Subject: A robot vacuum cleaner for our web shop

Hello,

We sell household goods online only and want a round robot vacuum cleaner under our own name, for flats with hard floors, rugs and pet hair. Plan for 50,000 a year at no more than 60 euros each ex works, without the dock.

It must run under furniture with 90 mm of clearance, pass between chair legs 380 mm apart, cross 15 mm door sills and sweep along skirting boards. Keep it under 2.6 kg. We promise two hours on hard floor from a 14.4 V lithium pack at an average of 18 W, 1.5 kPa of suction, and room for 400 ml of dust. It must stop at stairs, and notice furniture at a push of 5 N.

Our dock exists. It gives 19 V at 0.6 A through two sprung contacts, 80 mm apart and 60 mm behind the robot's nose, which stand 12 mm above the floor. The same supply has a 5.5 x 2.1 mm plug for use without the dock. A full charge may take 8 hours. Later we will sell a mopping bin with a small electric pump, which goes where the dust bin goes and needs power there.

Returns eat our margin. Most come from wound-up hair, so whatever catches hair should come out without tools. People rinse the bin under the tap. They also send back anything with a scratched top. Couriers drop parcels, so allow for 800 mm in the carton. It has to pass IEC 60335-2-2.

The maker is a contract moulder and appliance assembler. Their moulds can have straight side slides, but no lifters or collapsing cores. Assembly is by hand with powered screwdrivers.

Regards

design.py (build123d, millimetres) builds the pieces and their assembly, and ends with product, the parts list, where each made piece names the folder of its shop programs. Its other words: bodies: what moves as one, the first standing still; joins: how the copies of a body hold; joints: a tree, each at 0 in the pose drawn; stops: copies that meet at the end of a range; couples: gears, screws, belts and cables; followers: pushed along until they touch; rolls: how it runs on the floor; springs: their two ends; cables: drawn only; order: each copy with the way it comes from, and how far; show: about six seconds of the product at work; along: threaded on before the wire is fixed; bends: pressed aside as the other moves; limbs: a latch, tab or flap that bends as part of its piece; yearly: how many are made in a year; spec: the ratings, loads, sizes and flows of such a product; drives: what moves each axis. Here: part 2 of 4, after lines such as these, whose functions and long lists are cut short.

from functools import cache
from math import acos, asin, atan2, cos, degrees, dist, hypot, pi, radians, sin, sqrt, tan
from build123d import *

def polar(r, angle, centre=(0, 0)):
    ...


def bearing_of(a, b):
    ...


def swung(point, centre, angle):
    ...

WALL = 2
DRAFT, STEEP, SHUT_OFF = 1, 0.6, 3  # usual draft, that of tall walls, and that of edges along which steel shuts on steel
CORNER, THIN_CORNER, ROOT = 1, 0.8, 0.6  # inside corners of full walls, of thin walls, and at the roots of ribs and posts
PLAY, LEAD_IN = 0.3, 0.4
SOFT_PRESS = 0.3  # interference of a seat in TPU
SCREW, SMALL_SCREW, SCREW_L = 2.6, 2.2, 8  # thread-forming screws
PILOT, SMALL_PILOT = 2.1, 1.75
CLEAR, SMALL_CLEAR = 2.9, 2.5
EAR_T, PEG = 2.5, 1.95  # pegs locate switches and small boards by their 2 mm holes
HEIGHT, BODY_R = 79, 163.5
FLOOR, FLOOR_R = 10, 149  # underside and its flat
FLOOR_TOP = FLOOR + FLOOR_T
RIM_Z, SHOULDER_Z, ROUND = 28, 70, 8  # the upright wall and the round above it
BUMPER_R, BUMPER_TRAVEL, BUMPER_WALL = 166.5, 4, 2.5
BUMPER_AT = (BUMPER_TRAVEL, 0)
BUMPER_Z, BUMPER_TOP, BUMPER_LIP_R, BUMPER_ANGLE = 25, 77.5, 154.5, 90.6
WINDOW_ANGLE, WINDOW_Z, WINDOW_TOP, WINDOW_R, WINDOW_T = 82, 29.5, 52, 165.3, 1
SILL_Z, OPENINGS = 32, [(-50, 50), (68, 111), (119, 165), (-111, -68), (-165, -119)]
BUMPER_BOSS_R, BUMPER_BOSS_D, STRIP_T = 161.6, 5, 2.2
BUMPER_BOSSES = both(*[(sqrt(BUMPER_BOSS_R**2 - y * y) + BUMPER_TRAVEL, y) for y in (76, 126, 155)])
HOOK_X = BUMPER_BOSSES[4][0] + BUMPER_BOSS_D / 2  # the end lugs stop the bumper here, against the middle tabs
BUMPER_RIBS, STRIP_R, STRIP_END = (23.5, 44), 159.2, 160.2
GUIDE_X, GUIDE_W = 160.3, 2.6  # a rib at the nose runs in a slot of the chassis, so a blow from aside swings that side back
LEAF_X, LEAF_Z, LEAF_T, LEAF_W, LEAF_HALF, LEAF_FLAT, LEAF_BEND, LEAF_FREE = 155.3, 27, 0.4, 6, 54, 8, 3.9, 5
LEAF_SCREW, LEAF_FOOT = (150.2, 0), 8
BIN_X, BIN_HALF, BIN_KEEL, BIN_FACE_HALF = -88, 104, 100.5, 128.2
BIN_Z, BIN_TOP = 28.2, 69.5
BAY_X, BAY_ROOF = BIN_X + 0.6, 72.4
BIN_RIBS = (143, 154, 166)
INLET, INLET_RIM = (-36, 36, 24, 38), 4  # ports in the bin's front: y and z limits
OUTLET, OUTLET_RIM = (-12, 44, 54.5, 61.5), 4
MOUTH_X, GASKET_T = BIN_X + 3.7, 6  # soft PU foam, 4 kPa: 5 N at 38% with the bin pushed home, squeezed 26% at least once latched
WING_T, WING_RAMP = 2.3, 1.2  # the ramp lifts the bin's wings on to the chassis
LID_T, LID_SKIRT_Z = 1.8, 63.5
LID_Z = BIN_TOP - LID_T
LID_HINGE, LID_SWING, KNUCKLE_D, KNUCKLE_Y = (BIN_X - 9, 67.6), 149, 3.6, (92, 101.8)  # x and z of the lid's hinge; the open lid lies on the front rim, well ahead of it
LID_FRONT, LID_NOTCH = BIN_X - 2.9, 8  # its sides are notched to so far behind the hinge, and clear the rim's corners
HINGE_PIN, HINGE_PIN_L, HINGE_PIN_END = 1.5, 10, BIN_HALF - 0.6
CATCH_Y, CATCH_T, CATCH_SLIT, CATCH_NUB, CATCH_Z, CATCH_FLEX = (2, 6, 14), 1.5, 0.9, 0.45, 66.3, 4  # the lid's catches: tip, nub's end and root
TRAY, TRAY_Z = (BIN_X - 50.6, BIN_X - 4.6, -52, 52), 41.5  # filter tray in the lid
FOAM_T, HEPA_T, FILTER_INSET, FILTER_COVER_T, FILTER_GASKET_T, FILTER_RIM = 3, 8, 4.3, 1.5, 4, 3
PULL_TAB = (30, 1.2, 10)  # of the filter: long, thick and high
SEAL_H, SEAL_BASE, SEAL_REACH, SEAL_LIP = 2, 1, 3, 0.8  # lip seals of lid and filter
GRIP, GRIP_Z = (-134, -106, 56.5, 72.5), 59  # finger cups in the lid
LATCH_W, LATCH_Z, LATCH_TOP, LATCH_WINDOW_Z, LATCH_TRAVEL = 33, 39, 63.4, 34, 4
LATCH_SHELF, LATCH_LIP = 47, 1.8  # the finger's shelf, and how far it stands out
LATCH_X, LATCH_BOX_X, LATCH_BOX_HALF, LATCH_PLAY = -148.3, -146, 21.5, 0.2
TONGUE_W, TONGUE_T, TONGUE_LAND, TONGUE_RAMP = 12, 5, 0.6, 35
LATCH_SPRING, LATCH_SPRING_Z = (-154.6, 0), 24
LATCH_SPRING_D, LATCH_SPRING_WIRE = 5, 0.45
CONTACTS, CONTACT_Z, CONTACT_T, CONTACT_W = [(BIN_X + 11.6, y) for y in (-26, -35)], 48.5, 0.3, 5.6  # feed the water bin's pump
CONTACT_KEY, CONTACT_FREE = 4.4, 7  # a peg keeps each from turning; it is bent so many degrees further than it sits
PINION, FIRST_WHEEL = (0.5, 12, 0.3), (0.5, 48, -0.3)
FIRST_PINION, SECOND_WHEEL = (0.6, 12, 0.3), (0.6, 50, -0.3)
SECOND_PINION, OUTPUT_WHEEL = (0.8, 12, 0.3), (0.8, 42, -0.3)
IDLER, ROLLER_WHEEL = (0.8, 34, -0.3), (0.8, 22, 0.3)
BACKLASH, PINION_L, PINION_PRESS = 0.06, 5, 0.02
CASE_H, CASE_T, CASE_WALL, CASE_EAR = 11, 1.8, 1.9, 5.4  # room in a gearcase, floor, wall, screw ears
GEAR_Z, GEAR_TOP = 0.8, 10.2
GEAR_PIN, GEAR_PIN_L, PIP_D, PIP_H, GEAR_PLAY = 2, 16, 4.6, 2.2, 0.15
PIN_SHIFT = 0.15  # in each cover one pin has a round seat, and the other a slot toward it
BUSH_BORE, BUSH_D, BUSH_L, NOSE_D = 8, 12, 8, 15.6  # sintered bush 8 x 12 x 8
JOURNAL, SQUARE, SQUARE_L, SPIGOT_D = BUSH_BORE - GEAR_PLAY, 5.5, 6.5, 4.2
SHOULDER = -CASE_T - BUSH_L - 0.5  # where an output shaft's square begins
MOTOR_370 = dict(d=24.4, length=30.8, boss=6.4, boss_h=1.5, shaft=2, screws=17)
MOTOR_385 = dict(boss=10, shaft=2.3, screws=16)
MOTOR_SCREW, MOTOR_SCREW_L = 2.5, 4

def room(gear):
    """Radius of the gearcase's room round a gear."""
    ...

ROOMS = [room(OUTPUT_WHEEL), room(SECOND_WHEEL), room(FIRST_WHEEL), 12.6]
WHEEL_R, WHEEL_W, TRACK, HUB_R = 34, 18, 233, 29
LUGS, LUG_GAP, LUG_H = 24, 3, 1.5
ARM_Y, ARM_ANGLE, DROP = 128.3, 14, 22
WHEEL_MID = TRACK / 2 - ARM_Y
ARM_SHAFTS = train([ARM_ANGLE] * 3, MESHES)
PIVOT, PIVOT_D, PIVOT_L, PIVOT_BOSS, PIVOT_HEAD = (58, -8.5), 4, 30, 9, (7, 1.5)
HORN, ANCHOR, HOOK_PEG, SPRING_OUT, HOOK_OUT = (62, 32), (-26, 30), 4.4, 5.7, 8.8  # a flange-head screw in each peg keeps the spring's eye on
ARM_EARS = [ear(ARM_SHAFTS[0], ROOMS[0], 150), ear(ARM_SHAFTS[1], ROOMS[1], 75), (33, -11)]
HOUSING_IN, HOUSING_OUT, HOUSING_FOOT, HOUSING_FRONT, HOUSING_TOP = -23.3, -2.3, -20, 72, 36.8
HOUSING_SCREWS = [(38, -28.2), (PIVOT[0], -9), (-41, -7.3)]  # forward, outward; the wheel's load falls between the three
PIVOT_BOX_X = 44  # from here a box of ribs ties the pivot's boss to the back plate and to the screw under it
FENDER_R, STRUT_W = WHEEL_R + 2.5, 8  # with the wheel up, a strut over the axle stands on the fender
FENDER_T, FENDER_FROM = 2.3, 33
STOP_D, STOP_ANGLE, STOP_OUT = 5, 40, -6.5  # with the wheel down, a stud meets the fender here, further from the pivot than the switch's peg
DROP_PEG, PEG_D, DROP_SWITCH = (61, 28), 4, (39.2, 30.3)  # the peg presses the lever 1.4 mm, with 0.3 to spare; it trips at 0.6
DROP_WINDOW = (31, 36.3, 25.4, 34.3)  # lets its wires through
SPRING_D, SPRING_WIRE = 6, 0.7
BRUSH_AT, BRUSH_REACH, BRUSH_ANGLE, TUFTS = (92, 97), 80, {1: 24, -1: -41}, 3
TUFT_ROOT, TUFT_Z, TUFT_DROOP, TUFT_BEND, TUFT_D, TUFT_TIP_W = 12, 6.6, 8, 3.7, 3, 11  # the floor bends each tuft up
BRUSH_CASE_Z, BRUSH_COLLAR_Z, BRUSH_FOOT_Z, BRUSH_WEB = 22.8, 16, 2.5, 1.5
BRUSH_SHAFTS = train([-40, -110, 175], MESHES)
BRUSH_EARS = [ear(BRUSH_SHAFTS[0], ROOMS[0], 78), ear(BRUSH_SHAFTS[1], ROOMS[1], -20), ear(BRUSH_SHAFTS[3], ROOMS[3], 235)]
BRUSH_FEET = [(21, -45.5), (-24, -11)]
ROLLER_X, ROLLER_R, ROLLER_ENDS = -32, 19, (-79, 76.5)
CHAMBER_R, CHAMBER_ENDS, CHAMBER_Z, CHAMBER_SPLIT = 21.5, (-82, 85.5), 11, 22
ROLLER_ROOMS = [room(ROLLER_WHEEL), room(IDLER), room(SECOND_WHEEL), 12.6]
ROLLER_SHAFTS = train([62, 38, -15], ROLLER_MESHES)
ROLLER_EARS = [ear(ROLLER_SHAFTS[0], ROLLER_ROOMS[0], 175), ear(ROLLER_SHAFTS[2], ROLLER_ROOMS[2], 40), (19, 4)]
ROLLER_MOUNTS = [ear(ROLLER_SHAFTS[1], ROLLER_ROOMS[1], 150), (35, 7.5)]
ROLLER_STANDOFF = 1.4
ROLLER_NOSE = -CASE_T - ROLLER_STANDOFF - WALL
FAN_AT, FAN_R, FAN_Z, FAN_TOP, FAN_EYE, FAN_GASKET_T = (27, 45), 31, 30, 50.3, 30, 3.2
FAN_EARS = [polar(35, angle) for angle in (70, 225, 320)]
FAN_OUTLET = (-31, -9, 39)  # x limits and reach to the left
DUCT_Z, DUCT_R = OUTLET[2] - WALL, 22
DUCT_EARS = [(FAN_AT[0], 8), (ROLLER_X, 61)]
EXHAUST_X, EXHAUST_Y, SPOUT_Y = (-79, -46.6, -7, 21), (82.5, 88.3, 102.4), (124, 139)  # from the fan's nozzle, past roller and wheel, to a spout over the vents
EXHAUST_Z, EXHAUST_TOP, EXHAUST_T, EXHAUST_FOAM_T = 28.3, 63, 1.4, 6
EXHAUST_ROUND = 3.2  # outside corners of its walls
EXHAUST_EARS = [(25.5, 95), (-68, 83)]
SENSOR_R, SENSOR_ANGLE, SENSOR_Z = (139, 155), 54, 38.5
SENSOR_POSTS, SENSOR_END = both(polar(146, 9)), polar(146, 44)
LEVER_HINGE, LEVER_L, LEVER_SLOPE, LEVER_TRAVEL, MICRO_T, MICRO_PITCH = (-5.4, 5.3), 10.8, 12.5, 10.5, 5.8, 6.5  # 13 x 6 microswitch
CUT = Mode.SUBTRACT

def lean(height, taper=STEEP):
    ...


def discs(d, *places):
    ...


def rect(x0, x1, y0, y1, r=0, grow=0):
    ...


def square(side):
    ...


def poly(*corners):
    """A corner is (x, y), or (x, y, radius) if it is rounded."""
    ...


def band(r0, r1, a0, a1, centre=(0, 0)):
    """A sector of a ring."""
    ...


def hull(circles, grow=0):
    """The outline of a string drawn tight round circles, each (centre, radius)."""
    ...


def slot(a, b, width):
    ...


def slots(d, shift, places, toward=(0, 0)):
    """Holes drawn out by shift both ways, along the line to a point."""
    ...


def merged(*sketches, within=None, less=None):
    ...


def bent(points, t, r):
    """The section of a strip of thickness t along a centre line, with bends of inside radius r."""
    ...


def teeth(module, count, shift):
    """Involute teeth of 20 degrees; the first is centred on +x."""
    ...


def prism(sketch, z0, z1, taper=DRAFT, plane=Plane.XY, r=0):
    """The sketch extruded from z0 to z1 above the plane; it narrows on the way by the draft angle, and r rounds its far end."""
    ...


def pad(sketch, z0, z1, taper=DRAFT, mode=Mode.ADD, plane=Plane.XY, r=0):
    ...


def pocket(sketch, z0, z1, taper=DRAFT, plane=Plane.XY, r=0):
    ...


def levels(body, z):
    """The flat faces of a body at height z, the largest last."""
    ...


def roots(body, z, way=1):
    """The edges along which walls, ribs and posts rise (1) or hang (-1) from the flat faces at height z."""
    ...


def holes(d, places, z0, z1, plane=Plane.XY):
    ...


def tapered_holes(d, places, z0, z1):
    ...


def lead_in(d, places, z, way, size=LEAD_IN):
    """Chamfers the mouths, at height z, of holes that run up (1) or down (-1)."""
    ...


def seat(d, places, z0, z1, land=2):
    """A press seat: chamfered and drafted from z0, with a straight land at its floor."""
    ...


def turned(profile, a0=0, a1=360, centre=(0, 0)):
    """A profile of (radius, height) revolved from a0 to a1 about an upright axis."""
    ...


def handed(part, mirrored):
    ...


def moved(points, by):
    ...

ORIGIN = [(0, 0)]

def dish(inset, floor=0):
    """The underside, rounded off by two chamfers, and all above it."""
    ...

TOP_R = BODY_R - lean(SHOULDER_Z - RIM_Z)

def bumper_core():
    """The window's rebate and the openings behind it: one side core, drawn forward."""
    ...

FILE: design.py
@cache
def make_bumper():
    inner, slope = BUMPER_R - BUMPER_WALL, lean(BUMPER_TOP - BUMPER_Z)
    half, root = BUMPER_BOSS_D / 2, inner + 0.8
    lugs = [poly((BUMPER_BOSS_R - half, -half, half - 0.3), (root, -half), (root, half), (BUMPER_BOSS_R - half, half, half - 0.3))
            .rotate(Axis.Z, bearing_of(BUMPER_AT, boss)).translate(BUMPER_AT) for boss in BUMPER_BOSSES[:4]]
    hooks = [merged(rect(x - half, HOOK_X, y - s * half, s * BUMPER_R, 0.5), within=discs(2 * root, BUMPER_AT)) for (x, y), s in zip(BUMPER_BOSSES[4:], (1, -1))]
    with BuildPart() as ribs:  # the outer two ride on the front tabs of the chassis
        pad(merged(*[rect(inner - 5, BUMPER_R, -1.1, 1.1).rotate(Axis.Z, s * a).translate(BUMPER_AT) for a in BUMPER_RIBS for s in (1, -1)]), BUMPER_TOP, RIM_Z + PLAY, STEEP)
        add(turned(poly((0, BUMPER_Z), (inner + 0.6, BUMPER_Z), (inner + 0.6 - slope, BUMPER_TOP - 1, ROUND - 1), (0, BUMPER_TOP - 1)), centre=BUMPER_AT), mode=Mode.INTERSECT)
    with BuildPart() as bumper:
        add(turned(poly((inner, BUMPER_Z), (BUMPER_R, BUMPER_Z), (BUMPER_R - slope, BUMPER_TOP, ROUND), (BUMPER_LIP_R, BUMPER_TOP, 1), (BUMPER_LIP_R - 0.1, BUMPER_TOP - 2.2),
                        (inner - slope, BUMPER_TOP - 2.2, ROUND - 2.4)), -BUMPER_ANGLE, BUMPER_ANGLE, BUMPER_AT))
        for side in (1, -1):  # the lip runs out and rounds down at each end
            pocket(poly((0, side * 150), (18, side * 150), (16, side * 153.5), (0, side * 162)), BUMPER_TOP, SHOULDER_Z, 0)
        pocket(poly((0, SHOULDER_Z - 4), (9, BUMPER_TOP + 0.1, 14), (22, BUMPER_TOP + 0.1), (22, HEIGHT), (0, HEIGHT)), -BUMPER_R - 1, BUMPER_R + 1, 0, Plane.XZ)
        add(ribs.part)
        pad(merged(*lugs, *hooks, rect(GUIDE_X, BUMPER_TRAVEL + root, -GUIDE_W / 2, GUIDE_W / 2)), SILL_Z, BUMPER_Z, STEEP)  # six screw lugs and the guide run into the wall at full width
        add(bumper_core(), mode=CUT)
        holes(SMALL_PILOT, BUMPER_BOSSES, BUMPER_Z, SILL_Z - 0.6)
    return bumper.part


def make_bumper_window():
    with BuildPart() as window:
        pad(band(WINDOW_R, WINDOW_R + WINDOW_T, 0.2 - WINDOW_ANGLE, WINDOW_ANGLE - 0.2), 0, WINDOW_TOP - WINDOW_Z - 0.2, 0)
    return window.part


def make_bumper_rubber():
    high = WINDOW_Z - BUMPER_Z - 0.1
    with BuildPart() as rubber:
        add(turned(poly((WINDOW_R, 0), (BUMPER_R + 1.5, 0.5, 1.2), (BUMPER_R + 1.5, high - 0.5, 1.2), (WINDOW_R, high)), 0.4 - WINDOW_ANGLE, WINDOW_ANGLE - 0.4))
    return rubber.part


def make_bumper_strip():
    with BuildPart() as strip:
        add(turned(poly((STRIP_R, 0), (BUMPER_R - 1.3, 0), (BUMPER_R - 1.4, STRIP_T), (STRIP_R, STRIP_T)), -90, 90, BUMPER_AT))
        pocket(poly(*[(BUMPER_TRAVEL + x, y) for x, y in ((0, -STRIP_END), (40, 6.5 - STRIP_END), (40, STRIP_END - 6.5), (0, STRIP_END))]), 0, STRIP_T, 0)  # lets the ends swing in
        holes(SMALL_CLEAR, BUMPER_BOSSES, 0, STRIP_T)
    return strip.part


LEAF_R = 4 * LEAF_T
LEAF_RISE = 2.6  # of the blade's lower edge over the foot


def make_leaf_spring():
    tip = (LEAF_X + (LEAF_HALF - LEAF_FLAT) * tan(radians(LEAF_BEND)), LEAF_HALF)
    with BuildPart() as leaf:
        pad(bent([(tip[0], -tip[1]), (LEAF_X, -LEAF_FLAT), (LEAF_X, LEAF_FLAT), tip], LEAF_T, LEAF_R), LEAF_RISE, LEAF_RISE + LEAF_W, 0)
        pad(bent([(LEAF_SCREW[0] - 3, LEAF_T / 2), (LEAF_X, LEAF_T / 2), (LEAF_X, LEAF_RISE + 1)], LEAF_T, LEAF_R), -LEAF_FOOT / 2, LEAF_FOOT / 2, 0, plane=Plane.XZ)
        holes(CLEAR, [LEAF_SCREW], 0, LEAF_T)
    return leaf.part


# ---------------------------------------------------------------- dust bin
def bin_plan(inset=0, half=BIN_HALF):
    return merged(rect(-BODY_R - 10, BIN_X - inset, inset - half, half - inset, max(6 - inset, 0.5)), within=discs(2 * (BODY_R - inset)))


def latch_box_plan(grow=0):
    return rect(-BODY_R - 10, LATCH_BOX_X, -LATCH_BOX_HALF, LATCH_BOX_HALF, 2.6 + grow, grow)


def lid_plan(inset):
    with BuildSketch() as sketch:
        add(merged(bin_plan(inset), less=latch_box_plan(inset - 1.9)))
        fillet(sketch.vertices().sort_by(Axis.X)[:2], CORNER)
    return sketch.sketch


def bin_ports():
    """Inlet and outlet: one side core, drawn forward."""
    return prism(merged(rect(*INLET, 2), rect(*OUTLET, 1)), BIN_X + 40, BIN_X - 3, 0, Plane.YZ)


def hinge_cores(d, reach):
    """Holes for the lid's pins: a side core on the left, and one on the right."""
    return [prism(discs(d, LID_HINGE), -s * reach, -s * 160, 0, Plane.XZ) for s in (1, -1)]


def bin_hinge_cores():
    return hinge_cores(HINGE_PIN + 0.2, BIN_HALF - 4)


def wing_ramps():
    r = BODY_R - WING_T
    ramp = turned(poly((r - 1, BIN_Z), (r + WING_RAMP, BIN_Z), (r - 1, BIN_Z + WING_RAMP + 1)), 120, 240)
    return ramp - prism(bin_plan(), BIN_Z, BIN_TOP, STEEP)


@cache
def make_bin():
    slope, keel_wall = lean(BIN_TOP - BIN_Z), WALL - 0.1 + lean(BIN_TOP - BIN_Z - WALL)
    with BuildSketch() as winged:
        add(merged(bin_plan(), band(BODY_R - WING_T, BODY_R, 120, 240), within=rect(-200, 0, -BIN_FACE_HALF, BIN_FACE_HALF)))
        fillet(winged.vertices().filter_by(lambda corner: abs(corner.Y) < BIN_HALF + 1 and corner.X < BIN_X - 20), ROOT)  # behind each wing
    with BuildPart() as hollow:
        pad(bin_plan(WALL - 0.1), BIN_TOP, BIN_Z + WALL, STEEP)
        pad(bin_plan(keel_wall, BIN_KEEL + keel_wall - WALL), BIN_Z + WALL, FLOOR, STEEP)
        add(turned(poly((FLOOR_R - 0.8, FLOOR + WALL), (BODY_R - 3.3, 24), (BODY_R - 2, BIN_Z), (BODY_R, BIN_Z), (BODY_R, 0), (0, 0), (0, FLOOR + WALL))), mode=CUT)
        pocket(latch_box_plan(0.55), FLOOR, LID_Z, STEEP)
        upright = hollow.edges().filter_by_position(Axis.Z, BIN_Z + 2 * WALL, LID_SKIRT_Z).filter_by(GeomType.LINE, reverse=True)
        fillet(hollow.edges().filter_by_position(Axis.Z, FLOOR, BIN_Z) + upright, CORNER)  # all round its floor, and up the rear wall
        ribs = [rect(BODY_R - 6.5, BODY_R, -1.1, 1.1).rotate(Axis.Z, s * a) for a in BIN_RIBS for s in (1, -1)]
        pocket(merged(*ribs), FLOOR, LID_SKIRT_Z, STEEP)  # the shut lid lies on them
        fillet(hollow.edges(Select.NEW).filter_by_position(Axis.Z, FLOOR, LID_SKIRT_Z - 1).filter_by_position(Axis.Y, 20 - BIN_HALF, BIN_HALF - 20), ROOT)
    with BuildPart() as guide:  # the latch's shaft, with two guide ribs and the spring's tube
        pad(merged(latch_box_plan(-1.55), within=discs(2 * (BODY_R - WALL))), LID_Z, LATCH_SPRING_Z, STEEP)
        for side in (1, -1):
            pocket(rect(LATCH_X - 4.2, LATCH_X - 2.05, side * (LATCH_W / 2 + 0.1), side * LATCH_BOX_HALF), LATCH_SPRING_Z, LATCH_TOP, STEEP)
        pocket(discs(LATCH_SPRING_D + 3.4, LATCH_SPRING), LATCH_SPRING_Z, LATCH_Z - LATCH_TRAVEL)
        pad(discs(LATCH_SPRING_D + 0.6, LATCH_SPRING), LATCH_Z, LATCH_SPRING_Z, STEEP)
    with BuildPart() as tub:
        pad(bin_plan(0, BIN_KEEL), BIN_Z, FLOOR, STEEP)
        add(dish(0), mode=Mode.INTERSECT)
        pad(winged.sketch, BIN_Z, BIN_TOP, STEEP)
        add(hollow.part, mode=CUT)
        add(guide.part, mode=CUT)
        pocket(rect(-BODY_R - 2, -BODY_R + 5, -LATCH_W / 2, LATCH_W / 2, 0, 0.9 + slope), BIN_TOP, LATCH_WINDOW_Z, STEEP)
        pocket(rect(LATCH_X - 9, LATCH_BOX_X - 1.4, 1.4 - LATCH_BOX_HALF, LATCH_BOX_HALF - 1.4, 1.2), FLOOR, LATCH_SPRING_Z - WALL, r=THIN_CORNER)  # a finger hooks in here to pull
        pocket(rect(LATCH_BOX_X - WALL, LATCH_BOX_X + 1, -CATCH_Y[1] - 1, CATCH_Y[1] + 1), LID_Z, CATCH_Z - 0.2, 0)  # the lid's catches click in here, under the cap
        for core in (bin_ports(), wing_ramps(), *bin_hinge_cores()):
            add(core, mode=CUT)
    return tub.part


def make_latch_cap():
    with BuildPart() as cap:
        lintel = merged(rect(-BODY_R - 2, -BODY_R + 5, -LATCH_W / 2 - 1, LATCH_W / 2 + 1), within=band(TOP_R - WALL, TOP_R, 170, 190))
        pad(merged(merged(latch_box_plan(), within=discs(2 * (BODY_R - WALL - 0.1))), lintel), LID_Z, BIN_TOP, 0)
        pad(lintel, LID_Z, LATCH_TOP, STEEP)
        pocket(rect(LATCH_X - TONGUE_T, LATCH_X, -TONGUE_W / 2, TONGUE_W / 2, 0, LATCH_PLAY), LID_Z, BIN_TOP, 0)
    return cap.part


def make_latch():
    """z points out of the bin's face, y up."""
    deep, half = BODY_R + LATCH_X - 0.5, LATCH_W / 2
    across = Plane((0, 0, 0), x_dir=(0, 0, 1), z_dir=(-1, 0, 0))
    ramp = TONGUE_T - TONGUE_LAND
    tongue = poly((0, LATCH_TOP), (TONGUE_T, LATCH_TOP), (TONGUE_T, BAY_ROOF), (ramp, BAY_ROOF), (0, BAY_ROOF - lean(ramp, TONGUE_RAMP)))
    with BuildPart() as latch:
        pad(rect(-half, half, LATCH_Z, LATCH_TOP + 0.1, 1.5), WALL, deep, STEEP)
        pad(discs(2 * BODY_R - 1, (0, LATCH_X)), -LATCH_TOP - 1, -LATCH_Z + 3, 0, Mode.INTERSECT, Plane.XZ)
        pad(rect(PLAY - half, half - PLAY, LATCH_SHELF - 1.8, LATCH_SHELF - 0.1, 0.5), deep - 1, deep + LATCH_LIP)
        pad(rect(-half - 2.7, half + 2.7, LATCH_Z, LATCH_TOP, 1), 0, WALL, 0)
        pad(tongue, -TONGUE_W / 2, TONGUE_W / 2, 0, plane=across)
        pocket(merged(*[rect(s * 0.8, s * (TONGUE_W / 2 - 1.6), LATCH_TOP + 1.5, HEIGHT) for s in (1, -1)]), 0, TONGUE_T - WALL)  # leaves three ribs
        pocket(rect(1.6 - half, half - 1.6, LATCH_SHELF, LATCH_TOP - 1.6, 1.2), deep, WALL, r=THIN_CORNER)
        pocket(rect(1.6 - half, half - 1.6, LATCH_Z + 1.6, LATCH_SHELF - 1.6, 1.2), 0, deep - 2.5, r=THIN_CORNER)
    return latch.part


def tray_port():
    return prism(rect(*OUTLET, 1), BIN_X + 40, TRAY[1] - 3, 0, Plane.YZ)


FILTER_Z = TRAY_Z + 1.5
COVER_Z, SKIRT_INSET = BIN_TOP - FILTER_COVER_T, 4.6


def tray_plan(inset):
    return rect(*TRAY, max(4 - inset, 0.5), -inset)


LID_EDGE = LATCH_BOX_X + PLAY  # where the lid meets the latch's cap


def lid_hinge_cores():
    return hinge_cores(HINGE_PIN - 0.04, HINGE_PIN_END - HINGE_PIN_L)


@cache
def make_bin_lid():
    """It swings up about pins near its front edge, so the tray's gasket leaves the bin's wall face on. Two catches and the seal hold it shut."""
    (x, z), (tip, nub_end, root), beak, skirt_y = LID_HINGE, CATCH_Y, LATCH_BOX_X - CATCH_NUB, BIN_HALF - SKIRT_INSET
    plan = merged(lid_plan(2.2), less=merged(rect(LID_FRONT, BIN_X, -BIN_HALF, BIN_HALF), *[rect(x - LID_NOTCH, BIN_X, s * skirt_y, s * BIN_HALF) for s in (1, -1)]))
    nub = poly((LID_EDGE + CATCH_T, LID_Z), (LID_EDGE, LID_Z), (LATCH_BOX_X, LID_Z - 0.1), (beak, LID_Z - 0.1 - CATCH_NUB), (beak, LID_Z - 0.7), (LID_EDGE, CATCH_Z), (LID_EDGE + CATCH_T, CATCH_Z))
    with BuildPart() as skirt:
        pad(lid_plan(SKIRT_INSET), LID_Z, LID_SKIRT_Z, STEEP)
        pocket(lid_plan(SKIRT_INSET + 1.4), LID_SKIRT_Z, LID_Z, STEEP)
    with BuildPart() as lid:
        pad(plan, LID_Z, BIN_TOP, 0)
        add(skirt.part)
        pocket(merged(rect(LID_EDGE + CATCH_T, LID_EDGE + CATCH_T + CATCH_SLIT, -root, root), rect(LATCH_BOX_X, LID_EDGE + CATCH_T, -tip, tip)), LID_Z, BIN_TOP, 0)
        for s in (1, -1):
            pad(nub, s * tip, s * nub_end, 0, plane=Plane.XZ)
            pad(discs(KNUCKLE_D, LID_HINGE), s * KNUCKLE_Y[0], s * KNUCKLE_Y[1], 0, plane=Plane.XZ)
            pad(rect(x, BIN_X - SKIRT_INSET - 1, z - KNUCKLE_D / 2, LID_Z), s * KNUCKLE_Y[0], s * (skirt_y - 1), 0, plane=Plane.XZ)  # ties the knuckle to the skirt
        pad(tray_plan(0), LID_Z, TRAY_Z, STEEP, r=THIN_CORNER + 1.6)
        pocket(tray_plan(1.6), BIN_TOP, FILTER_Z, STEEP, r=THIN_CORNER)
        pocket(tray_plan(0.6), BIN_TOP, COVER_Z, 0)
        x0, x1, y0, y1 = GRIP  # two fingers pinch the web between the cups, and pull the lid up
        pad(rect(*GRIP, 4.6, 1.6), LID_Z, GRIP_Z - 1.6, r=THIN_CORNER + 1.6)
        fillet(levels(lid, LID_Z)[-1].edges(), ROOT)
        pocket(merged(rect(x0, (x0 + x1) / 2 - 0.8, y0, y1, 3), rect((x0 + x1) / 2 + 0.8, x1, y0, y1, 3)), BIN_TOP, GRIP_Z, r=THIN_CORNER)
        with BuildSketch() as grid:
            with Locations(((TRAY[0] + TRAY[1]) / 2, 0)):
                with GridLocations(20, 15, 2, 6):
                    RectangleRounded(18, 13, 1.5)
        extrude(grid.sketch.translate((0, 0, TRAY_Z)), FILTER_Z - TRAY_Z, mode=CUT)
        for core in (tray_port(), *lid_hinge_cores()):
            add(core, mode=CUT)
    return lid.part


def make_filter_cover():
    skirt = COVER_Z - SEAL_H - 0.2
    with BuildPart() as cover:
        pad(tray_plan(FILTER_INSET), COVER_Z, skirt, STEEP)
        pad(tray_plan(0.8), COVER_Z, BIN_TOP, 0)
        pocket(rect(*TRAY, CORNER, -FILTER_INSET - 1.7), skirt, COVER_Z, STEEP, r=THIN_CORNER)
        for y in (TRAY[2] + FILTER_INSET + 0.85, TRAY[3] - FILTER_INSET - 0.85):  # two blades hold the filter down
            pad(rect(TRAY[0] + 8, TRAY[1] - 8, y - 0.75, y + 0.75), skirt, FILTER_Z + FOAM_T + HEPA_T, STEEP)
        pocket(rect(TRAY[0] - 1, TRAY[0] + 2, -8, 8), BIN_TOP, COVER_Z, 0)  # nail notch
    return cover.part


def lip_seal(plan, inset, z, way):
    """A band round a plan, up (1) or down (-1) from a lip that the wall bends 0.3 to 0.5 mm."""
    with BuildPart() as seal:
        pad(merged(plan(inset - SEAL_BASE), less=plan(inset)), z, z + way * SEAL_H, 0)
        pad(merged(plan(inset - SEAL_REACH), less=plan(inset)), z, z + way * SEAL_LIP, 0)
    return seal.part


LID_SEAL_Z = LID_HINGE[1] - KNUCKLE_D / 2 - 0.1


def make_lid_seal():
    with BuildPart() as seal:
        add(lip_seal(lid_plan, SKIRT_INSET, LID_SEAL_Z, -1))
        pocket(rect(TRAY[1], BIN_X, *OUTLET[:2], 0, FILTER_RIM + 0.5), LID_SEAL_Z - SEAL_H, OUTLET[3] + FILTER_RIM + 0.1, 0)  # clears the filter's gasket
    return seal.part


def make_filter_seal():  # one on the filter, one on its cover
    return lip_seal(tray_plan, FILTER_INSET, 0, 1)


def make_filter_foam():
    with BuildPart() as foam:
        pad(tray_plan(1.9), 0, FOAM_T, 0)
    return foam.part


def make_hepa_filter():
    x0, x1, pitch = TRAY[0] + 6, TRAY[1] - 6, 4
    span, middle, (long, thick, high) = TRAY[3] - 6, (x0 + x1) / 2, PULL_TAB
    folds = [(-span + k * pitch / 2, HEPA_T - 1.2 if k % 2 else 0.3) for k in range(int(4 * span / pitch) + 1)]
    with BuildPart() as hepa:
        pad(merged(tray_plan(FILTER_INSET), less=rect(x0, x1, -span, span)), 0, HEPA_T, 0)
        pad(poly(*folds, *[(y, z + 0.9) for y, z in folds[::-1]]), x0, x1, 0, plane=Plane.YZ)
        pad(rect(x0, x1, -thick / 2, thick / 2), 0, HEPA_T, 0)  # a bar of the frame carries the pull tab
        pad(rect(middle - long / 2, middle + long / 2, 0, HEPA_T + high, 3), -thick / 2, thick / 2, 0, plane=Plane.XZ)
    return hepa.part


def gasket(port, rim, t):
    with BuildPart() as frame:
        pad(merged(rect(*port, 1, rim), less=rect(*port, 1)), 0, t, 0)
    return frame.part


def make_inlet_gasket():
    return gasket(INLET, INLET_RIM, GASKET_T)


def make_outlet_gasket():
    return gasket(OUTLET, OUTLET_RIM, GASKET_T)


def make_filter_gasket():
    return gasket(OUTLET, FILTER_RIM, FILTER_GASKET_T)


def make_inlet_flap():
    with BuildPart() as flap:
        pad(rect(INLET[0] - 2, INLET[1] + 2, INLET[2] - 1, INLET[3] + 3, 2), 0, 0.5, 0)
    return flap.part


CONTACT_LINE = [(7, CONTACT_T / 2), (-5, CONTACT_T / 2), (-5, 4), (-12.2, 16.5), (-10.4, 19.3)]  # the bin presses the knee back 1.8 mm, and 1 at least once latched


def make_bin_contact():
    with BuildPart() as contact:
        pad(bent(CONTACT_LINE, CONTACT_T, 1), -CONTACT_W / 2, CONTACT_W / 2, 0, plane=Plane.XZ)
        holes(SMALL_CLEAR, ORIGIN, 0, CONTACT_T)
        holes(2, [(CONTACT_KEY, 0)], 0, CONTACT_T)
    return contact.part


# ---------------------------------------------------------------- air duct and fan
def duct_plan(grow=0):
    return hull([(FAN_AT, DUCT_R), ((MOUTH_X - 5, OUTLET[0] + 1.5), 4), ((MOUTH_X - 5, OUTLET[1] - 3), 4)], grow)


DUCT_REACH = rect(MOUTH_X, 100, -100, 100)
DUCT_FLANGE = rect(MOUTH_X, MOUTH_X + WALL, OUTLET[0] - OUTLET_RIM, OUTLET[1] + OUTLET_RIM)  # backs the gasket


def make_duct():
    with BuildPart() as duct:
        pad(duct_plan(), DUCT_Z, OUTLET[3])
        pad(merged(*[slot(place, (place[0], FAN_AT[1] - 10), 7) for place in DUCT_EARS]), DUCT_Z, DUCT_Z + WALL, 0)
        pad(DUCT_REACH, DUCT_Z, OUTLET[3], STEEP, Mode.INTERSECT)
        for z in (OUTLET[3], OUTLET[2] - OUTLET_RIM):
            pad(DUCT_FLANGE, DUCT_Z, z, STEEP)
        pocket(duct_plan(-WALL), OUTLET[3], OUTLET[2], r=CORNER)
        holes(FAN_EYE, [FAN_AT], DUCT_Z, OUTLET[2])
        holes(CLEAR, DUCT_EARS, DUCT_Z, OUTLET[2])
    return duct.part


def make_duct_lid():
    with BuildPart() as lid:
        pad(merged(duct_plan(-0.1), within=DUCT_REACH), 0, WALL, 0)
        pad(DUCT_FLANGE, 0, OUTLET_RIM, STEEP)
        pad(merged(duct_plan(-WALL - 0.1), within=rect(MOUTH_X + 4, 100, -100, 100), less=duct_plan(-WALL - 1.3)), 0, -1, 0)  # locating tongue
    return lid.part


def make_fan_gasket():
    with BuildPart() as ring:
        pad(merged(discs(2 * DUCT_R - 2), less=discs(FAN_EYE)), 0, FAN_GASKET_T, 0)
    return ring.part


def make_fan_washer():
    with BuildPart() as washer:
        pad(merged(discs(9), less=discs(3)), 0, 1, 0)
    return washer.part


def inset_plan(inset, *corners):
    with BuildSketch() as plan:
        add(poly(*corners))
        if inset:
            offset(amount=-inset, kind=Kind.INTERSECTION)
    return plan.sketch


def spout_plan(inset=0):
    (rear, front, *_), (short, long) = EXHAUST_X, SPOUT_Y
    return inset_plan(inset, *[(*p, EXHAUST_ROUND) for p in ((rear, EXHAUST_Y[1]), (front, EXHAUST_Y[1]), (front, long), (rear, short))])


def exhaust_plan(inset=0):
    (rear, spout, step, front), (near, side, far) = EXHAUST_X, EXHAUST_Y
    r = EXHAUST_ROUND
    return inset_plan(inset, (front, near), (front, far, r), (spout, far, THIN_CORNER), (spout, SPOUT_Y[1], r), (rear, SPOUT_Y[0], r), (rear, side, r), (step, side, THIN_CORNER), (step, near))


def exhaust_ears():
    (x0, y0), (x1, y1) = EXHAUST_EARS
    return merged(slot((x0, y0), (EXHAUST_X[3], y0), 7), slot((x1, y1), (x1, EXHAUST_Y[1]), 7), less=exhaust_plan(EXHAUST_T / 2))


NOZZLE_NOTCH = (FAN_AT[0] + FAN_OUTLET[0] - PLAY, FAN_AT[0] + FAN_OUTLET[1] + PLAY, EXHAUST_Y[0] - 1, EXHAUST_Y[0] + EXHAUST_T + 1.5)


def make_exhaust_duct():
    """A trough from the fan's nozzle to a spout, which stands on the chassis round the vents."""
    with BuildPart() as duct:
        pad(exhaust_plan(), EXHAUST_TOP, EXHAUST_Z, STEEP)
        pad(spout_plan(), EXHAUST_TOP, FLOOR_TOP, STEEP)
        pad(exhaust_ears(), EXHAUST_TOP, EXHAUST_TOP - EXHAUST_T, 0)
        pocket(exhaust_plan(EXHAUST_T), EXHAUST_TOP, EXHAUST_Z + EXHAUST_T, STEEP, r=THIN_CORNER)
        pocket(spout_plan(EXHAUST_T), EXHAUST_TOP, FLOOR_TOP, STEEP)
        add(nozzle_notch(), mode=CUT)
        holes(CLEAR, EXHAUST_EARS, EXHAUST_TOP, EXHAUST_TOP - EXHAUST_T)
    return duct.part


def nozzle_notch():
    x0, x1, y0, y1 = NOZZLE_NOTCH
    return prism(rect(x0, x1, y0, y1, 0, lean(EXHAUST_TOP - FAN_Z, SHUT_OFF)), EXHAUST_TOP, EXHAUST_Z + EXHAUST_T, SHUT_OFF)


def make_exhaust_lid():
    x0, x1, *_ = NOZZLE_NOTCH
    near, drop, spread = EXHAUST_Y[0], FAN_TOP + PLAY - EXHAUST_TOP, lean(EXHAUST_TOP - FAN_Z, SHUT_OFF) - 0.15
    with BuildPart() as lid:
        pad(merged(exhaust_plan(), exhaust_ears()), 0, EXHAUST_T, 0)
        pad(merged(exhaust_plan(EXHAUST_T + 0.15), less=merged(exhaust_plan(EXHAUST_T + 1.35), rect(*EXHAUST_X[2:], near, near + 4))), 0, -1.5, 0)  # locating tongue
        add(prism(rect(*EXHAUST_X[2:], near, near + EXHAUST_T), 0, drop, STEEP) & prism(rect(x0 - spread, x1 + spread, near - 2, near + 4), 0, drop, SHUT_OFF))  # closes the notch over the nozzle
        holes(CLEAR, EXHAUST_EARS, 0, EXHAUST_T)
    return lid.part


def make_exhaust_foam():
    with BuildPart() as foam:
        pad(spout_plan(EXHAUST_T + lean(EXHAUST_TOP - FLOOR_TOP) + 0.1), 0, EXHAUST_FOAM_T, 0)
    return foam.part

def make_fan_housing():
    x0, x1, reach = FAN_OUTLET
    high = FAN_TOP - FAN_Z
    with BuildPart() as fan:
        pad(merged(discs(2 * FAN_R), rect(x0, x1, 0, reach)), 0, high, 0)
        pad(merged(*[slot((0, 0), place, 7) for place in FAN_EARS]), 0, WALL, 0)
        pad(discs(28), 0, -13, 0)  # motor and driver
        pocket(merged(discs(2 * FAN_R - 3), rect(x0 + 1.5, x1 - 1.5, 0, reach)), 1.5, high - WALL, 0)
        holes(FAN_EYE, ORIGIN, high, high - WALL)
        holes(3.1, ORIGIN, 1.5, -10)
        holes(CLEAR, FAN_EARS, 0, WALL)
    return fan.part


def make_fan_impeller():
    with BuildPart() as impeller:
        pad(discs(3), -9.8, 6, 0)
        pad(discs(8), 1.7, 7, 0)
        pad(discs(52), 2.5, 3.7, 0)
        pad(merged(*[slot(polar(13, a), polar(25, a + 35), 1) for a in range(0, 360, 40)]), 3.7, 16.5, 0)
        pad(merged(discs(52), less=discs(FAN_EYE)), 16.5, 17.7, 0)
    return impeller.part


# ---------------------------------------------------------------- gears and gearcases
def compound_gear(wheel, pinion, face):
    with BuildPart() as gear:
        pad(teeth(*wheel), 0, face, 0)
        pad(teeth(*pinion), face, GEAR_TOP - GEAR_Z, 0)
        pocket(merged(discs(2 * room(wheel) - 7.5), less=discs(2 * room(pinion))), face, 1.8)
        holes(GEAR_PIN + GEAR_PLAY, ORIGIN, 0, GEAR_TOP)
        for z, way in ((0, 1), (GEAR_TOP - GEAR_Z, -1)):
            lead_in(GEAR_PIN + GEAR_PLAY, ORIGIN, z, way)
    return gear.part


@cache
def make_first_gear():
    return compound_gear(FIRST_WHEEL, FIRST_PINION, 3.5)


@cache
def make_second_gear():
    return compound_gear(SECOND_WHEEL, SECOND_PINION, 4)


def journal_on(z0, z1):
    """A journal for the bush: straight for 3 mm, then drafted."""
    pad(discs(JOURNAL), z0, z0 - 3, 0)
    pad(discs(JOURNAL), z0 - 3, z1, STEEP)


def socket_relief(floor):
    """A cross in the floor of a hub's socket takes the gate's vestige on the shaft's end, whichever way round it goes in."""
    pocket(merged(*[rect(-2.4, 2.4, -0.9, 0.9).rotate(Axis.Z, angle) for angle in (0, 90)]), floor, floor - 0.5)


@cache
def make_output_gear():
    top = GEAR_Z + 5
    with BuildPart() as gear:
        pad(teeth(*OUTPUT_WHEEL), GEAR_Z, top, 0)
        pocket(merged(discs(2 * room(OUTPUT_WHEEL) - 8.5), less=discs(JOURNAL + 0.4)), top, GEAR_Z + 2.2)
        pad(discs(JOURNAL + 0.4), top, GEAR_TOP)
        pad(discs(11), GEAR_Z, 0.2, 0)
        journal_on(0.2, SHOULDER)
        pad(square(SQUARE), SHOULDER, SHOULDER - SQUARE_L, STEEP)
        chamfer(gear.faces().sort_by(Axis.Z)[0].edges(), 0.4)
        pocket(discs(SPIGOT_D + 0.2), GEAR_TOP, SHOULDER + WALL, STEEP)
        lead_in(SPIGOT_D + 0.2, ORIGIN, GEAR_TOP, -1)
        tapered_holes(SMALL_PILOT, ORIGIN, SHOULDER - SQUARE_L, SHOULDER + WALL)
    return gear.part


UPPER_LAYER = GEAR_TOP - 4.6  # underside of the roller drive's last two gears
IDLER_GATE = (6, 0)
ROLLER_SHOULDER = ROLLER_NOSE - 0.6


@cache
def make_idler_gear():
    with BuildPart() as gear:
        pad(teeth(*IDLER), UPPER_LAYER, GEAR_TOP, 0)
        pocket(merged(discs(2 * room(IDLER) - 8.5), less=discs(5.4)), GEAR_TOP, UPPER_LAYER + 2.2)
        pad(discs(2.4, IDLER_GATE), UPPER_LAYER, GEAR_TOP)  # takes the gate, clear of the cover's boss
        pad(discs(5), UPPER_LAYER, GEAR_Z)
        holes(GEAR_PIN + GEAR_PLAY, ORIGIN, 0, GEAR_TOP)
        lead_in(GEAR_PIN + GEAR_PLAY, ORIGIN, GEAR_Z, 1)
    return gear.part


@cache
def make_roller_gear():
    with BuildPart() as gear:
        pad(teeth(*ROLLER_WHEEL), UPPER_LAYER, GEAR_TOP, 0)
        pocket(merged(discs(13.4), less=discs(BUSH_BORE)), GEAR_TOP, UPPER_LAYER + 2.2)
        pad(discs(11), UPPER_LAYER, UPPER_LAYER - 0.6, 0)
        journal_on(UPPER_LAYER - 0.6, ROLLER_SHOULDER)
        pad(square(SQUARE), ROLLER_SHOULDER, ROLLER_SHOULDER - SQUARE_L + 0.5, STEEP)
        chamfer(gear.faces().sort_by(Axis.Z)[0].edges(), 0.4)
        pocket(discs(SPIGOT_D + 0.2), GEAR_TOP, ROLLER_SHOULDER + WALL, STEEP)
        lead_in(SPIGOT_D + 0.2, ORIGIN, GEAR_TOP, -1)
        tapered_holes(2.4, ORIGIN, ROLLER_SHOULDER - SQUARE_L, ROLLER_SHOULDER + WALL)
    return gear.part


PINION_BORE, ROLLER_PINION_BORE = MOTOR_370["shaft"], MOTOR_385["shaft"] - PINION_PRESS  # reamed; the 370 shafts come knurled, the 385 shaft plain


def motor_pinion(gear, bore):
    with BuildPart() as pinion:
        extrude(teeth(*gear), PINION_L)
        holes(bore, ORIGIN, 0, PINION_L)
    return pinion.part


def make_motor_pinion():
    return motor_pinion(PINION, PINION_BORE)


def make_roller_pinion():
    return motor_pinion(FIRST_PINION, ROLLER_PINION_BORE)


def motor_screws(shafts, motor, facing=2):
    """The motor's two screws lie across the line to a neighbouring shaft."""
    return [polar(motor["screws"] / 2, bearing_of(shafts[3], shafts[facing]) + turn, shafts[3]) for turn in (90, -90)]


def case_plan(circles, ears):
    return merged(hull(circles, CASE_WALL), discs(CASE_EAR, *ears))


def gear_tub(circles, shafts, ears, nose_end):
    """Floor, wall, screw ears, two pin seats and the nose with its seat for the bush."""
    with BuildPart() as tub:
        pad(hull(circles, CASE_WALL), -CASE_T, CASE_H, STEEP)
        pad(discs(NOSE_D), -CASE_T, nose_end, STEEP)
        fillet(roots(tub, -CASE_T, -1), THIN_CORNER)
        pocket(hull(circles), CASE_H, 0, STEEP, r=THIN_CORNER)
        pocket(hull(circles, PLAY), CASE_H, CASE_H - 2 * PLAY, 45)  # leads the cover's lip in
        pad(discs(CASE_EAR, *ears), -CASE_T, CASE_H, STEEP)
        tapered_holes(SMALL_PILOT, ears, CASE_H, 0)
        pad(discs(PIP_D, *shafts[1:3]), 0, GEAR_Z - 0.2, 0)
        pad(discs(PIP_D, *shafts[1:3]), -CASE_T, -CASE_T - PIP_H, 0)
        holes(GEAR_PIN - 0.03, shafts[1:3], GEAR_Z, (CASE_H - GEAR_PIN_L) / 2)
        lead_in(GEAR_PIN, shafts[1:3], GEAR_Z - 0.2, -1, PLAY)
        if nose_end + BUSH_L > 0:
            pad(discs(NOSE_D), 0, nose_end + BUSH_L + WALL, STEEP)
        seat(BUSH_D - 0.06, ORIGIN, nose_end, nose_end + BUSH_L)
        holes(BUSH_BORE + 0.6, ORIGIN, nose_end, CASE_H)
    return tub.part


def gear_lid(circles, shafts, ears, *clear, datum=1):
    """Plate, locating lip, two pin seats and the spigot on which the output gear runs."""
    top = CASE_H + CASE_T
    seats = lambda d: merged(discs(d, shafts[datum]), slots(d, PIN_SHIFT, [shafts[3 - datum]], shafts[datum]))
    with BuildPart() as lid:
        pad(case_plan(circles, ears), CASE_H, top, 0)
        pad(merged(hull(circles, -0.15), less=merged(hull(circles, -1.3), discs(CASE_EAR + 1, *ears), *clear)), CASE_H, GEAR_TOP + 0.2, 0)
        pad(merged(discs(PIP_D, *shafts[1:3]), discs(BUSH_BORE)), CASE_H, GEAR_TOP + 0.2, 0)
        pad(discs(SPIGOT_D), GEAR_TOP + 0.2, GEAR_TOP - 3, 0)
        chamfer(lid.faces().sort_by(Axis.Z)[0].edges(), LEAD_IN)
        pad(discs(PIP_D, *shafts[1:3]), top, top + PIP_H, 0)
        pocket(seats(GEAR_PIN + 0.04), GEAR_TOP, (CASE_H + GEAR_PIN_L) / 2 + 0.1, 0)
        pocket(seats(GEAR_PIN + 1.04), GEAR_TOP + 0.2, GEAR_TOP + 0.9, 45)  # lead-in
        holes(SMALL_CLEAR, ears, CASE_H, top)
        tapered_holes(2, ORIGIN, top, GEAR_TOP - 1.6)
    return lid.part


def motor_holes(shafts, motor, facing=2):
    return merged(discs(motor["boss"] + 0.1, shafts[3]), discs(MOTOR_SCREW + 0.3, *motor_screws(shafts, motor, facing)))


# ---------------------------------------------------------------- wheel module
ARM_CIRCLES = [*zip(ARM_SHAFTS, ROOMS), (PIVOT, PIVOT_BOSS / 2)]
STOP_STUD = swung(polar(FENDER_R + FENDER_T + STOP_D / 2 - lean(STOP_OUT - HOUSING_IN) - lean(-CASE_T - STOP_OUT) + 0.02, STOP_ANGLE), PIVOT, -DROP)


@cache
def make_wheel_arm(side):
    with BuildPart() as lugs:
        pad(hull([(HORN, 4.5), (STOP_STUD, STOP_D / 2 + 0.5), (ARM_SHAFTS[3], ROOMS[3] - 2)]), -CASE_T, CASE_T, STEEP)
        pad(slot((0, ROOMS[0]), (0, FENDER_R + lean(-CASE_T - HOUSING_IN) - STRUT_W / 2 - 0.02), STRUT_W), -CASE_T, CASE_T, STEEP)
        pocket(hull(ARM_CIRCLES, 0.5), -CASE_T, CASE_H, 0)
    with BuildPart() as arm:
        add(gear_tub(ARM_CIRCLES, ARM_SHAFTS, ARM_EARS, -CASE_T - BUSH_L))
        add(lugs.part)
        pad(discs(PIVOT_BOSS + 0.8, PIVOT), 0, CASE_H, STEEP)
        tapered_holes(PIVOT_D + 0.15 + 2 * lean(CASE_H), [PIVOT], CASE_H, -CASE_T)
        lead_in(PIVOT_D + 0.4, [PIVOT], CASE_H, -1)
        pad(discs(HOOK_PEG, HORN), CASE_T, HOOK_OUT, STEEP)  # the spring hooks on here
        tapered_holes(SMALL_PILOT, [HORN], HOOK_OUT, HOOK_OUT - SCREW_L - 0.6)
        pad(discs(STOP_D, STOP_STUD), -CASE_T, STOP_OUT, STEEP)
        pad(discs(PEG_D, DROP_PEG), -CASE_T, HOUSING_IN + 0.6, STEEP)
        pocket(motor_holes(ARM_SHAFTS, MOTOR_370), -CASE_T, 0, 0)
    return handed(arm.part, side > 0)


@cache
def make_arm_cover(side):
    with BuildPart() as cover:
        add(gear_lid(ARM_CIRCLES, ARM_SHAFTS, ARM_EARS, discs(PIVOT_BOSS + 1.4, PIVOT)))
        holes(PIVOT_D + 0.15, [PIVOT], CASE_H, CASE_H + CASE_T)
        lead_in(PIVOT_D + 0.15, [PIVOT], CASE_H + CASE_T, -1, PLAY)
    return handed(cover.part, side > 0)


PIN_END, PIVOT_SEAT, ANCHOR_CORE = CASE_H + CASE_T + 0.2 - PIVOT_L, PIVOT_D - 0.06, HOOK_OUT - SCREW_L - 0.1


def housing_pins():
    """The foot and its screw holes: one side core."""
    with BuildPart() as core:
        pad(rect(-46, HOUSING_FRONT + 2, HOUSING_SCREWS[0][1] - 5, 0), -HOUSING_FOOT, 60, 0, plane=Plane.XZ)
        pad(discs(PILOT, *HOUSING_SCREWS), -HOUSING_FOOT, -HOUSING_FOOT - 7.5, STEEP, plane=Plane.XZ)
    return core.part


@cache
def make_wheel_housing(side):
    fender, back, foot = FENDER_R, HOUSING_IN - WALL, HOUSING_FOOT
    with BuildSketch() as way:  # the motor swings in it
        SlotArc(CenterArc(PIVOT, dist(PIVOT, ARM_SHAFTS[3]), bearing_of(PIVOT, ARM_SHAFTS[3]), DROP), MOTOR_370["d"] + 1.4)
    with BuildPart() as housing:
        pad(merged(discs(2 * (fender + FENDER_T)), poly((-44, foot - 3), (HOUSING_FRONT, foot - 3), (HOUSING_FRONT, HOUSING_TOP, 3), (0, HOUSING_TOP), (-44, 0))), HOUSING_IN, back, STEEP)
        pad(merged(rect(HOUSING_FRONT - 2.2, HOUSING_FRONT, foot - 1, 19), rect(PIVOT[0], HOUSING_FRONT - 1, PIVOT[1] - 1, PIVOT[1] + 1)), HOUSING_IN, WHEEL_MID, STEEP)
        pad(merged(rect(PIVOT_BOX_X, PIVOT[0] + 3, foot - 1, PIVOT[1] + 1), less=rect(PIVOT_BOX_X + WALL, PIVOT[0] - 3, foot + WALL, PIVOT[1] - 1)), HOUSING_IN, -CASE_T - 2.2, STEEP)
        pad(discs(PIVOT_BOSS, PIVOT), HOUSING_IN, -CASE_T - 0.2, STEEP)
        fillet(roots(housing, HOUSING_IN), THIN_CORNER)
        pad(merged(band(fender, fender + FENDER_T, FENDER_FROM, 180), rect(-fender - FENDER_T, -fender, foot - 1, 0)), HOUSING_IN, HOUSING_OUT, STEEP)
        fillet(roots(housing, HOUSING_IN).sort_by(SortBy.LENGTH)[-1], CORNER)  # inside the fender
        pad(band(fender, fender + FENDER_T, 78, 102), HOUSING_IN, CASE_T, STEEP)  # takes the arm's strut
        pad(rect(-44, -fender - 1, foot - 1, foot + 7), HOUSING_IN, HOUSING_OUT, STEEP)
        pocket(rect(-42.2, -fender - 2.2, foot + 1.6, foot + 5.2), back, HOUSING_SCREWS[2][1] - 3, STEEP)
        pad(rect(-12, HOUSING_FRONT - 3, HOUSING_TOP - 0.2 - WALL, HOUSING_TOP - 0.2), back, back - 8, STEEP)  # a flange takes the spring's bending
        fillet(roots(housing, back, -1).sort_by(Axis.Y)[0], CORNER)
        pad(discs(6.8, ANCHOR), back, SPRING_OUT - 3, STEEP)
        pad(discs(HOOK_PEG, ANCHOR), SPRING_OUT - 3, HOOK_OUT, STEEP)
        pocket(discs(3, ANCHOR), back, ANCHOR_CORE, STEEP)
        tapered_holes(SMALL_PILOT, [ANCHOR], HOOK_OUT, ANCHOR_CORE)
        seat(PIVOT_SEAT, [PIVOT], -CASE_T - 0.2, PIN_END, 8)  # blind: the pin stops on its floor, and leaves the arm 0.4 mm of float
        tapered_holes(PIVOT_D + 0.6, [PIVOT], back, PIN_END - WALL)
        pocket(rect(PIVOT[0] - 1.3, PIVOT[0] + 1.3, foot + 1.6, foot + 7), back, HOUSING_SCREWS[1][1] - 3, STEEP)
        x, out = HOUSING_SCREWS[0]
        pad(rect(x - 3, x + 3, foot - 1, foot + 9), back, out - 3, STEEP)
        pad(discs(PEG, *[(DROP_SWITCH[0], DROP_SWITCH[1] + s * MICRO_PITCH / 2) for s in (1, -1)]), HOUSING_IN, HOUSING_IN + MICRO_T, STEEP)
        pocket(merged(way.sketch, rect(*DROP_WINDOW, 1)), back - CORNER, HOUSING_IN, 0)
        add(housing_pins(), mode=CUT)
    return handed(housing.part, side > 0)


HUB_WEB = SHOULDER - SQUARE_L - WALL


def hub_rim():
    with BuildPart() as rim:
        for way in (1, -1):
            pad(discs(2 * HUB_R), WHEEL_MID, WHEEL_MID + way * WHEEL_W / 2)
    return rim.part


@cache
def make_wheel_hub():
    with BuildPart() as hub:
        add(hub_rim())
        pocket(discs(2 * HUB_R - 3.6), WHEEL_MID + WHEEL_W / 2, HUB_WEB + WALL)
        pocket(discs(2 * HUB_R - 3.8), WHEEL_MID - WHEEL_W / 2, HUB_WEB, r=CORNER)
        pad(discs(11), HUB_WEB + WALL, SHOULDER - 0.1)
        pad(merged(*[rect(5, HUB_R - 1.5, -0.7, 0.7).rotate(Axis.Z, a) for a in range(0, 360, 60)]), HUB_WEB + WALL, SHOULDER - 1)
        fillet(roots(hub, HUB_WEB + WALL), ROOT)
        pocket(square(SQUARE + 0.1), SHOULDER, HUB_WEB + WALL, STEEP)
        pocket(square(SQUARE + 0.1 + 2 * LEAD_IN), SHOULDER - 0.1, SHOULDER - 0.3 - LEAD_IN, 45)
        socket_relief(HUB_WEB + WALL)
        holes(SMALL_CLEAR, ORIGIN, HUB_WEB, HUB_WEB + WALL)
    return hub.part


@cache
def make_tyre():
    with BuildPart() as tyre:
        for way, first in ((1, 0), (-1, 180 / LUGS)):  # two rows of staggered lugs
            with BuildSketch() as tread:
                Circle(WHEEL_R)
                with PolarLocations(WHEEL_R, LUGS, first + 90 / LUGS):
                    Rectangle(2 * LUG_H, LUG_GAP, mode=CUT)
            pad(tread.sketch, WHEEL_MID, WHEEL_MID + way * WHEEL_W / 2, STEEP)
        add(hub_rim(), mode=CUT)
    return tyre.part


def make_pivot_pin():
    d, high = PIVOT_HEAD
    with BuildPart() as pin:
        add(turned(poly((0, -PIVOT_L), (PIVOT_D / 2 - 0.4, -PIVOT_L), (PIVOT_D / 2, 0.7 - PIVOT_L), (PIVOT_D / 2, 0), (d / 2, 0), (d / 2, high, 0.5), (0, high))))
    return pin.part


def coil(d, wire, length):
    with BuildPart() as spring:
        pad(merged(discs(d), less=discs(d - 2 * wire)), 0, length, 0)
    return spring.part


SPRING_L = dist(HORN, ANCHOR) - HOOK_PEG  # the coils; beyond each end an eye goes round its peg


def make_suspension_spring():
    return coil(SPRING_D, SPRING_WIRE, SPRING_L)


def make_latch_spring():
    return coil(LATCH_SPRING_D, LATCH_SPRING_WIRE, LATCH_Z - LATCH_SPRING_Z)


# ---------------------------------------------------------------- side brushes
BRUSH_CIRCLES = list(zip(BRUSH_SHAFTS, ROOMS))
SENSOR_SEAT = (SENSOR_END[0] - BRUSH_AT[0], SENSOR_END[1] - BRUSH_AT[1])


@cache
def make_brush_gearcase(side):
    with BuildPart() as case:
        add(gear_tub(BRUSH_CIRCLES, BRUSH_SHAFTS, BRUSH_EARS, -CASE_T - BUSH_L))
        pad(merged(*[slot(foot, shaft, 7) for foot, shaft in zip(BRUSH_FEET, (BRUSH_SHAFTS[2], (0, -11)))], less=hull(BRUSH_CIRCLES, 1)), -CASE_T, EAR_T - CASE_T, STEEP)
        holes(CLEAR, BRUSH_FEET, -CASE_T, EAR_T)
    return handed(case.part, side < 0)


@cache
def make_brush_case_cover(side):
    with BuildPart() as cover:
        add(gear_lid(BRUSH_CIRCLES, BRUSH_SHAFTS, BRUSH_EARS, datum=2))  # it carries the motor, so it places the first gear
        pad(discs(CASE_EAR, SENSOR_SEAT), CASE_H + CASE_T, SENSOR_Z - BRUSH_CASE_Z)
        tapered_holes(SMALL_PILOT, [SENSOR_SEAT], SENSOR_Z - BRUSH_CASE_Z, CASE_H)
        pocket(motor_holes(BRUSH_SHAFTS, MOTOR_370, 1), CASE_H, CASE_H + CASE_T, 0)
    return handed(cover.part, side < 0)


TUFT_PLACES = [Location((0, 0, 0), (0, 0, 360 / TUFTS * k)) * Location((TUFT_ROOT, 0, TUFT_Z), (0, TUFT_DROOP, 0)) for k in range(TUFTS)]
TUFT_HOLE, TUFT_SOCKET = TUFT_D - SOFT_PRESS, 10
BRUSH_SCREW_Z = BRUSH_CASE_Z + SHOULDER - SQUARE_L - BRUSH_WEB


@cache
def make_brush_hub(drilled=True):
    foot, floor, top = BRUSH_FOOT_Z, BRUSH_SCREW_Z + BRUSH_WEB, FLOOR - 0.6
    with BuildPart() as hub:
        add(turned(poly((0, foot), (10.5, foot, 3), (11, top), (0, top))))
        pad(merged(*[slot((8, 0), (TUFT_ROOT + 7, 0), 5.6).rotate(Axis.Z, 360 / TUFTS * k) for k in range(TUFTS)]), top - 0.8, foot + 0.5, 2)
        pad(discs(10), top, BRUSH_CASE_Z + SHOULDER)
        pocket(merged(discs(18), less=discs(10.2)), top, foot + WALL, 2)
        pocket(square(SQUARE - SOFT_PRESS), BRUSH_CASE_Z + SHOULDER, floor, STEEP)
        socket_relief(floor)
        holes(4.8, ORIGIN, foot, BRUSH_SCREW_Z)  # a sunk screw holds it on its shaft
        holes(SMALL_CLEAR, ORIGIN, BRUSH_SCREW_Z, floor)
        for place in TUFT_PLACES if drilled else []:
            holes(TUFT_HOLE, ORIGIN, 0, TUFT_SOCKET + 3, Plane(place * Plane.YZ.location))
    return hub.part


def make_bristle_tuft():
    length, strands = BRUSH_REACH - TUFT_ROOT - TUFT_SOCKET, 5
    edge = lambda k, x, width: (x, width * (k / strands - 0.5))
    tips = [p for k in range(strands) for p in (edge(k + 0.1, length, TUFT_TIP_W), edge(k + 0.9, length, TUFT_TIP_W), edge(k + 1, 0.4 * length, TUFT_TIP_W / 2))][:-1]
    with BuildPart() as tuft:
        pad(discs(TUFT_D), 0, TUFT_SOCKET + 1, 0, plane=Plane.YZ)
        pad(poly((0, -1.2), *tips, (0, 1.2)), -0.7, 0.7, 0, plane=Plane(Location((TUFT_SOCKET, 0, 0), (0, -TUFT_BEND, 0))))
    return tuft.part


# ---------------------------------------------------------------- roller
ROLLER_CIRCLES = list(zip(ROLLER_SHAFTS, ROLLER_ROOMS))
ROLLER_AXIS = (ROLLER_X, ROLLER_R)
END_WALL = CHAMBER_ENDS[0] - WALL


@cache
def make_roller_gearcase():
    with BuildPart() as case:
        add(gear_tub(ROLLER_CIRCLES, ROLLER_SHAFTS, ROLLER_EARS, ROLLER_NOSE))
        for end in (-CASE_T - ROLLER_STANDOFF, 5):
            pad(discs(CASE_EAR, *ROLLER_MOUNTS), -CASE_T, end, STEEP)
        tapered_holes(SMALL_PILOT, ROLLER_MOUNTS, -CASE_T - ROLLER_STANDOFF, 3.8)
        pocket(motor_holes(ROLLER_SHAFTS, MOTOR_385), -CASE_T, 0, 0)
    return case.part


def make_roller_case_cover():
    return gear_lid(ROLLER_CIRCLES, ROLLER_SHAFTS, ROLLER_EARS)


def roller_cores():
    """Two side cores: the duct, drawn to the rear, and the gearcase's seat, drawn to the right."""
    with BuildPart() as duct:
        pad(rect(*INLET, 2, lean(ROLLER_X - MOUTH_X - 6) / 2), MOUTH_X, ROLLER_X - 6, STEEP, plane=Plane.YZ)
        pad(rect(*INLET, 0, INLET_RIM + 1), MOUTH_X, MOUTH_X - 30, 0, plane=Plane.YZ)
    with BuildPart() as face:
        pad(rect(ROLLER_X - 30, ROLLER_X + 46, CHAMBER_Z - 3, 56), -END_WALL, 130, 0, plane=Plane.XZ)
        pad(merged(discs(NOSE_D + 0.2, ROLLER_AXIS), discs(SMALL_CLEAR, *moved(ROLLER_MOUNTS, ROLLER_AXIS))), -END_WALL, -END_WALL - 3, 0, plane=Plane.XZ)
        pad(discs(PIP_D + 0.6, *moved(ROLLER_SHAFTS[1:3], ROLLER_AXIS)), -END_WALL, -END_WALL + ROLLER_STANDOFF - PIP_H - 0.1, 0, plane=Plane.XZ)  # clears the pins' seats
    return duct.part, face.part
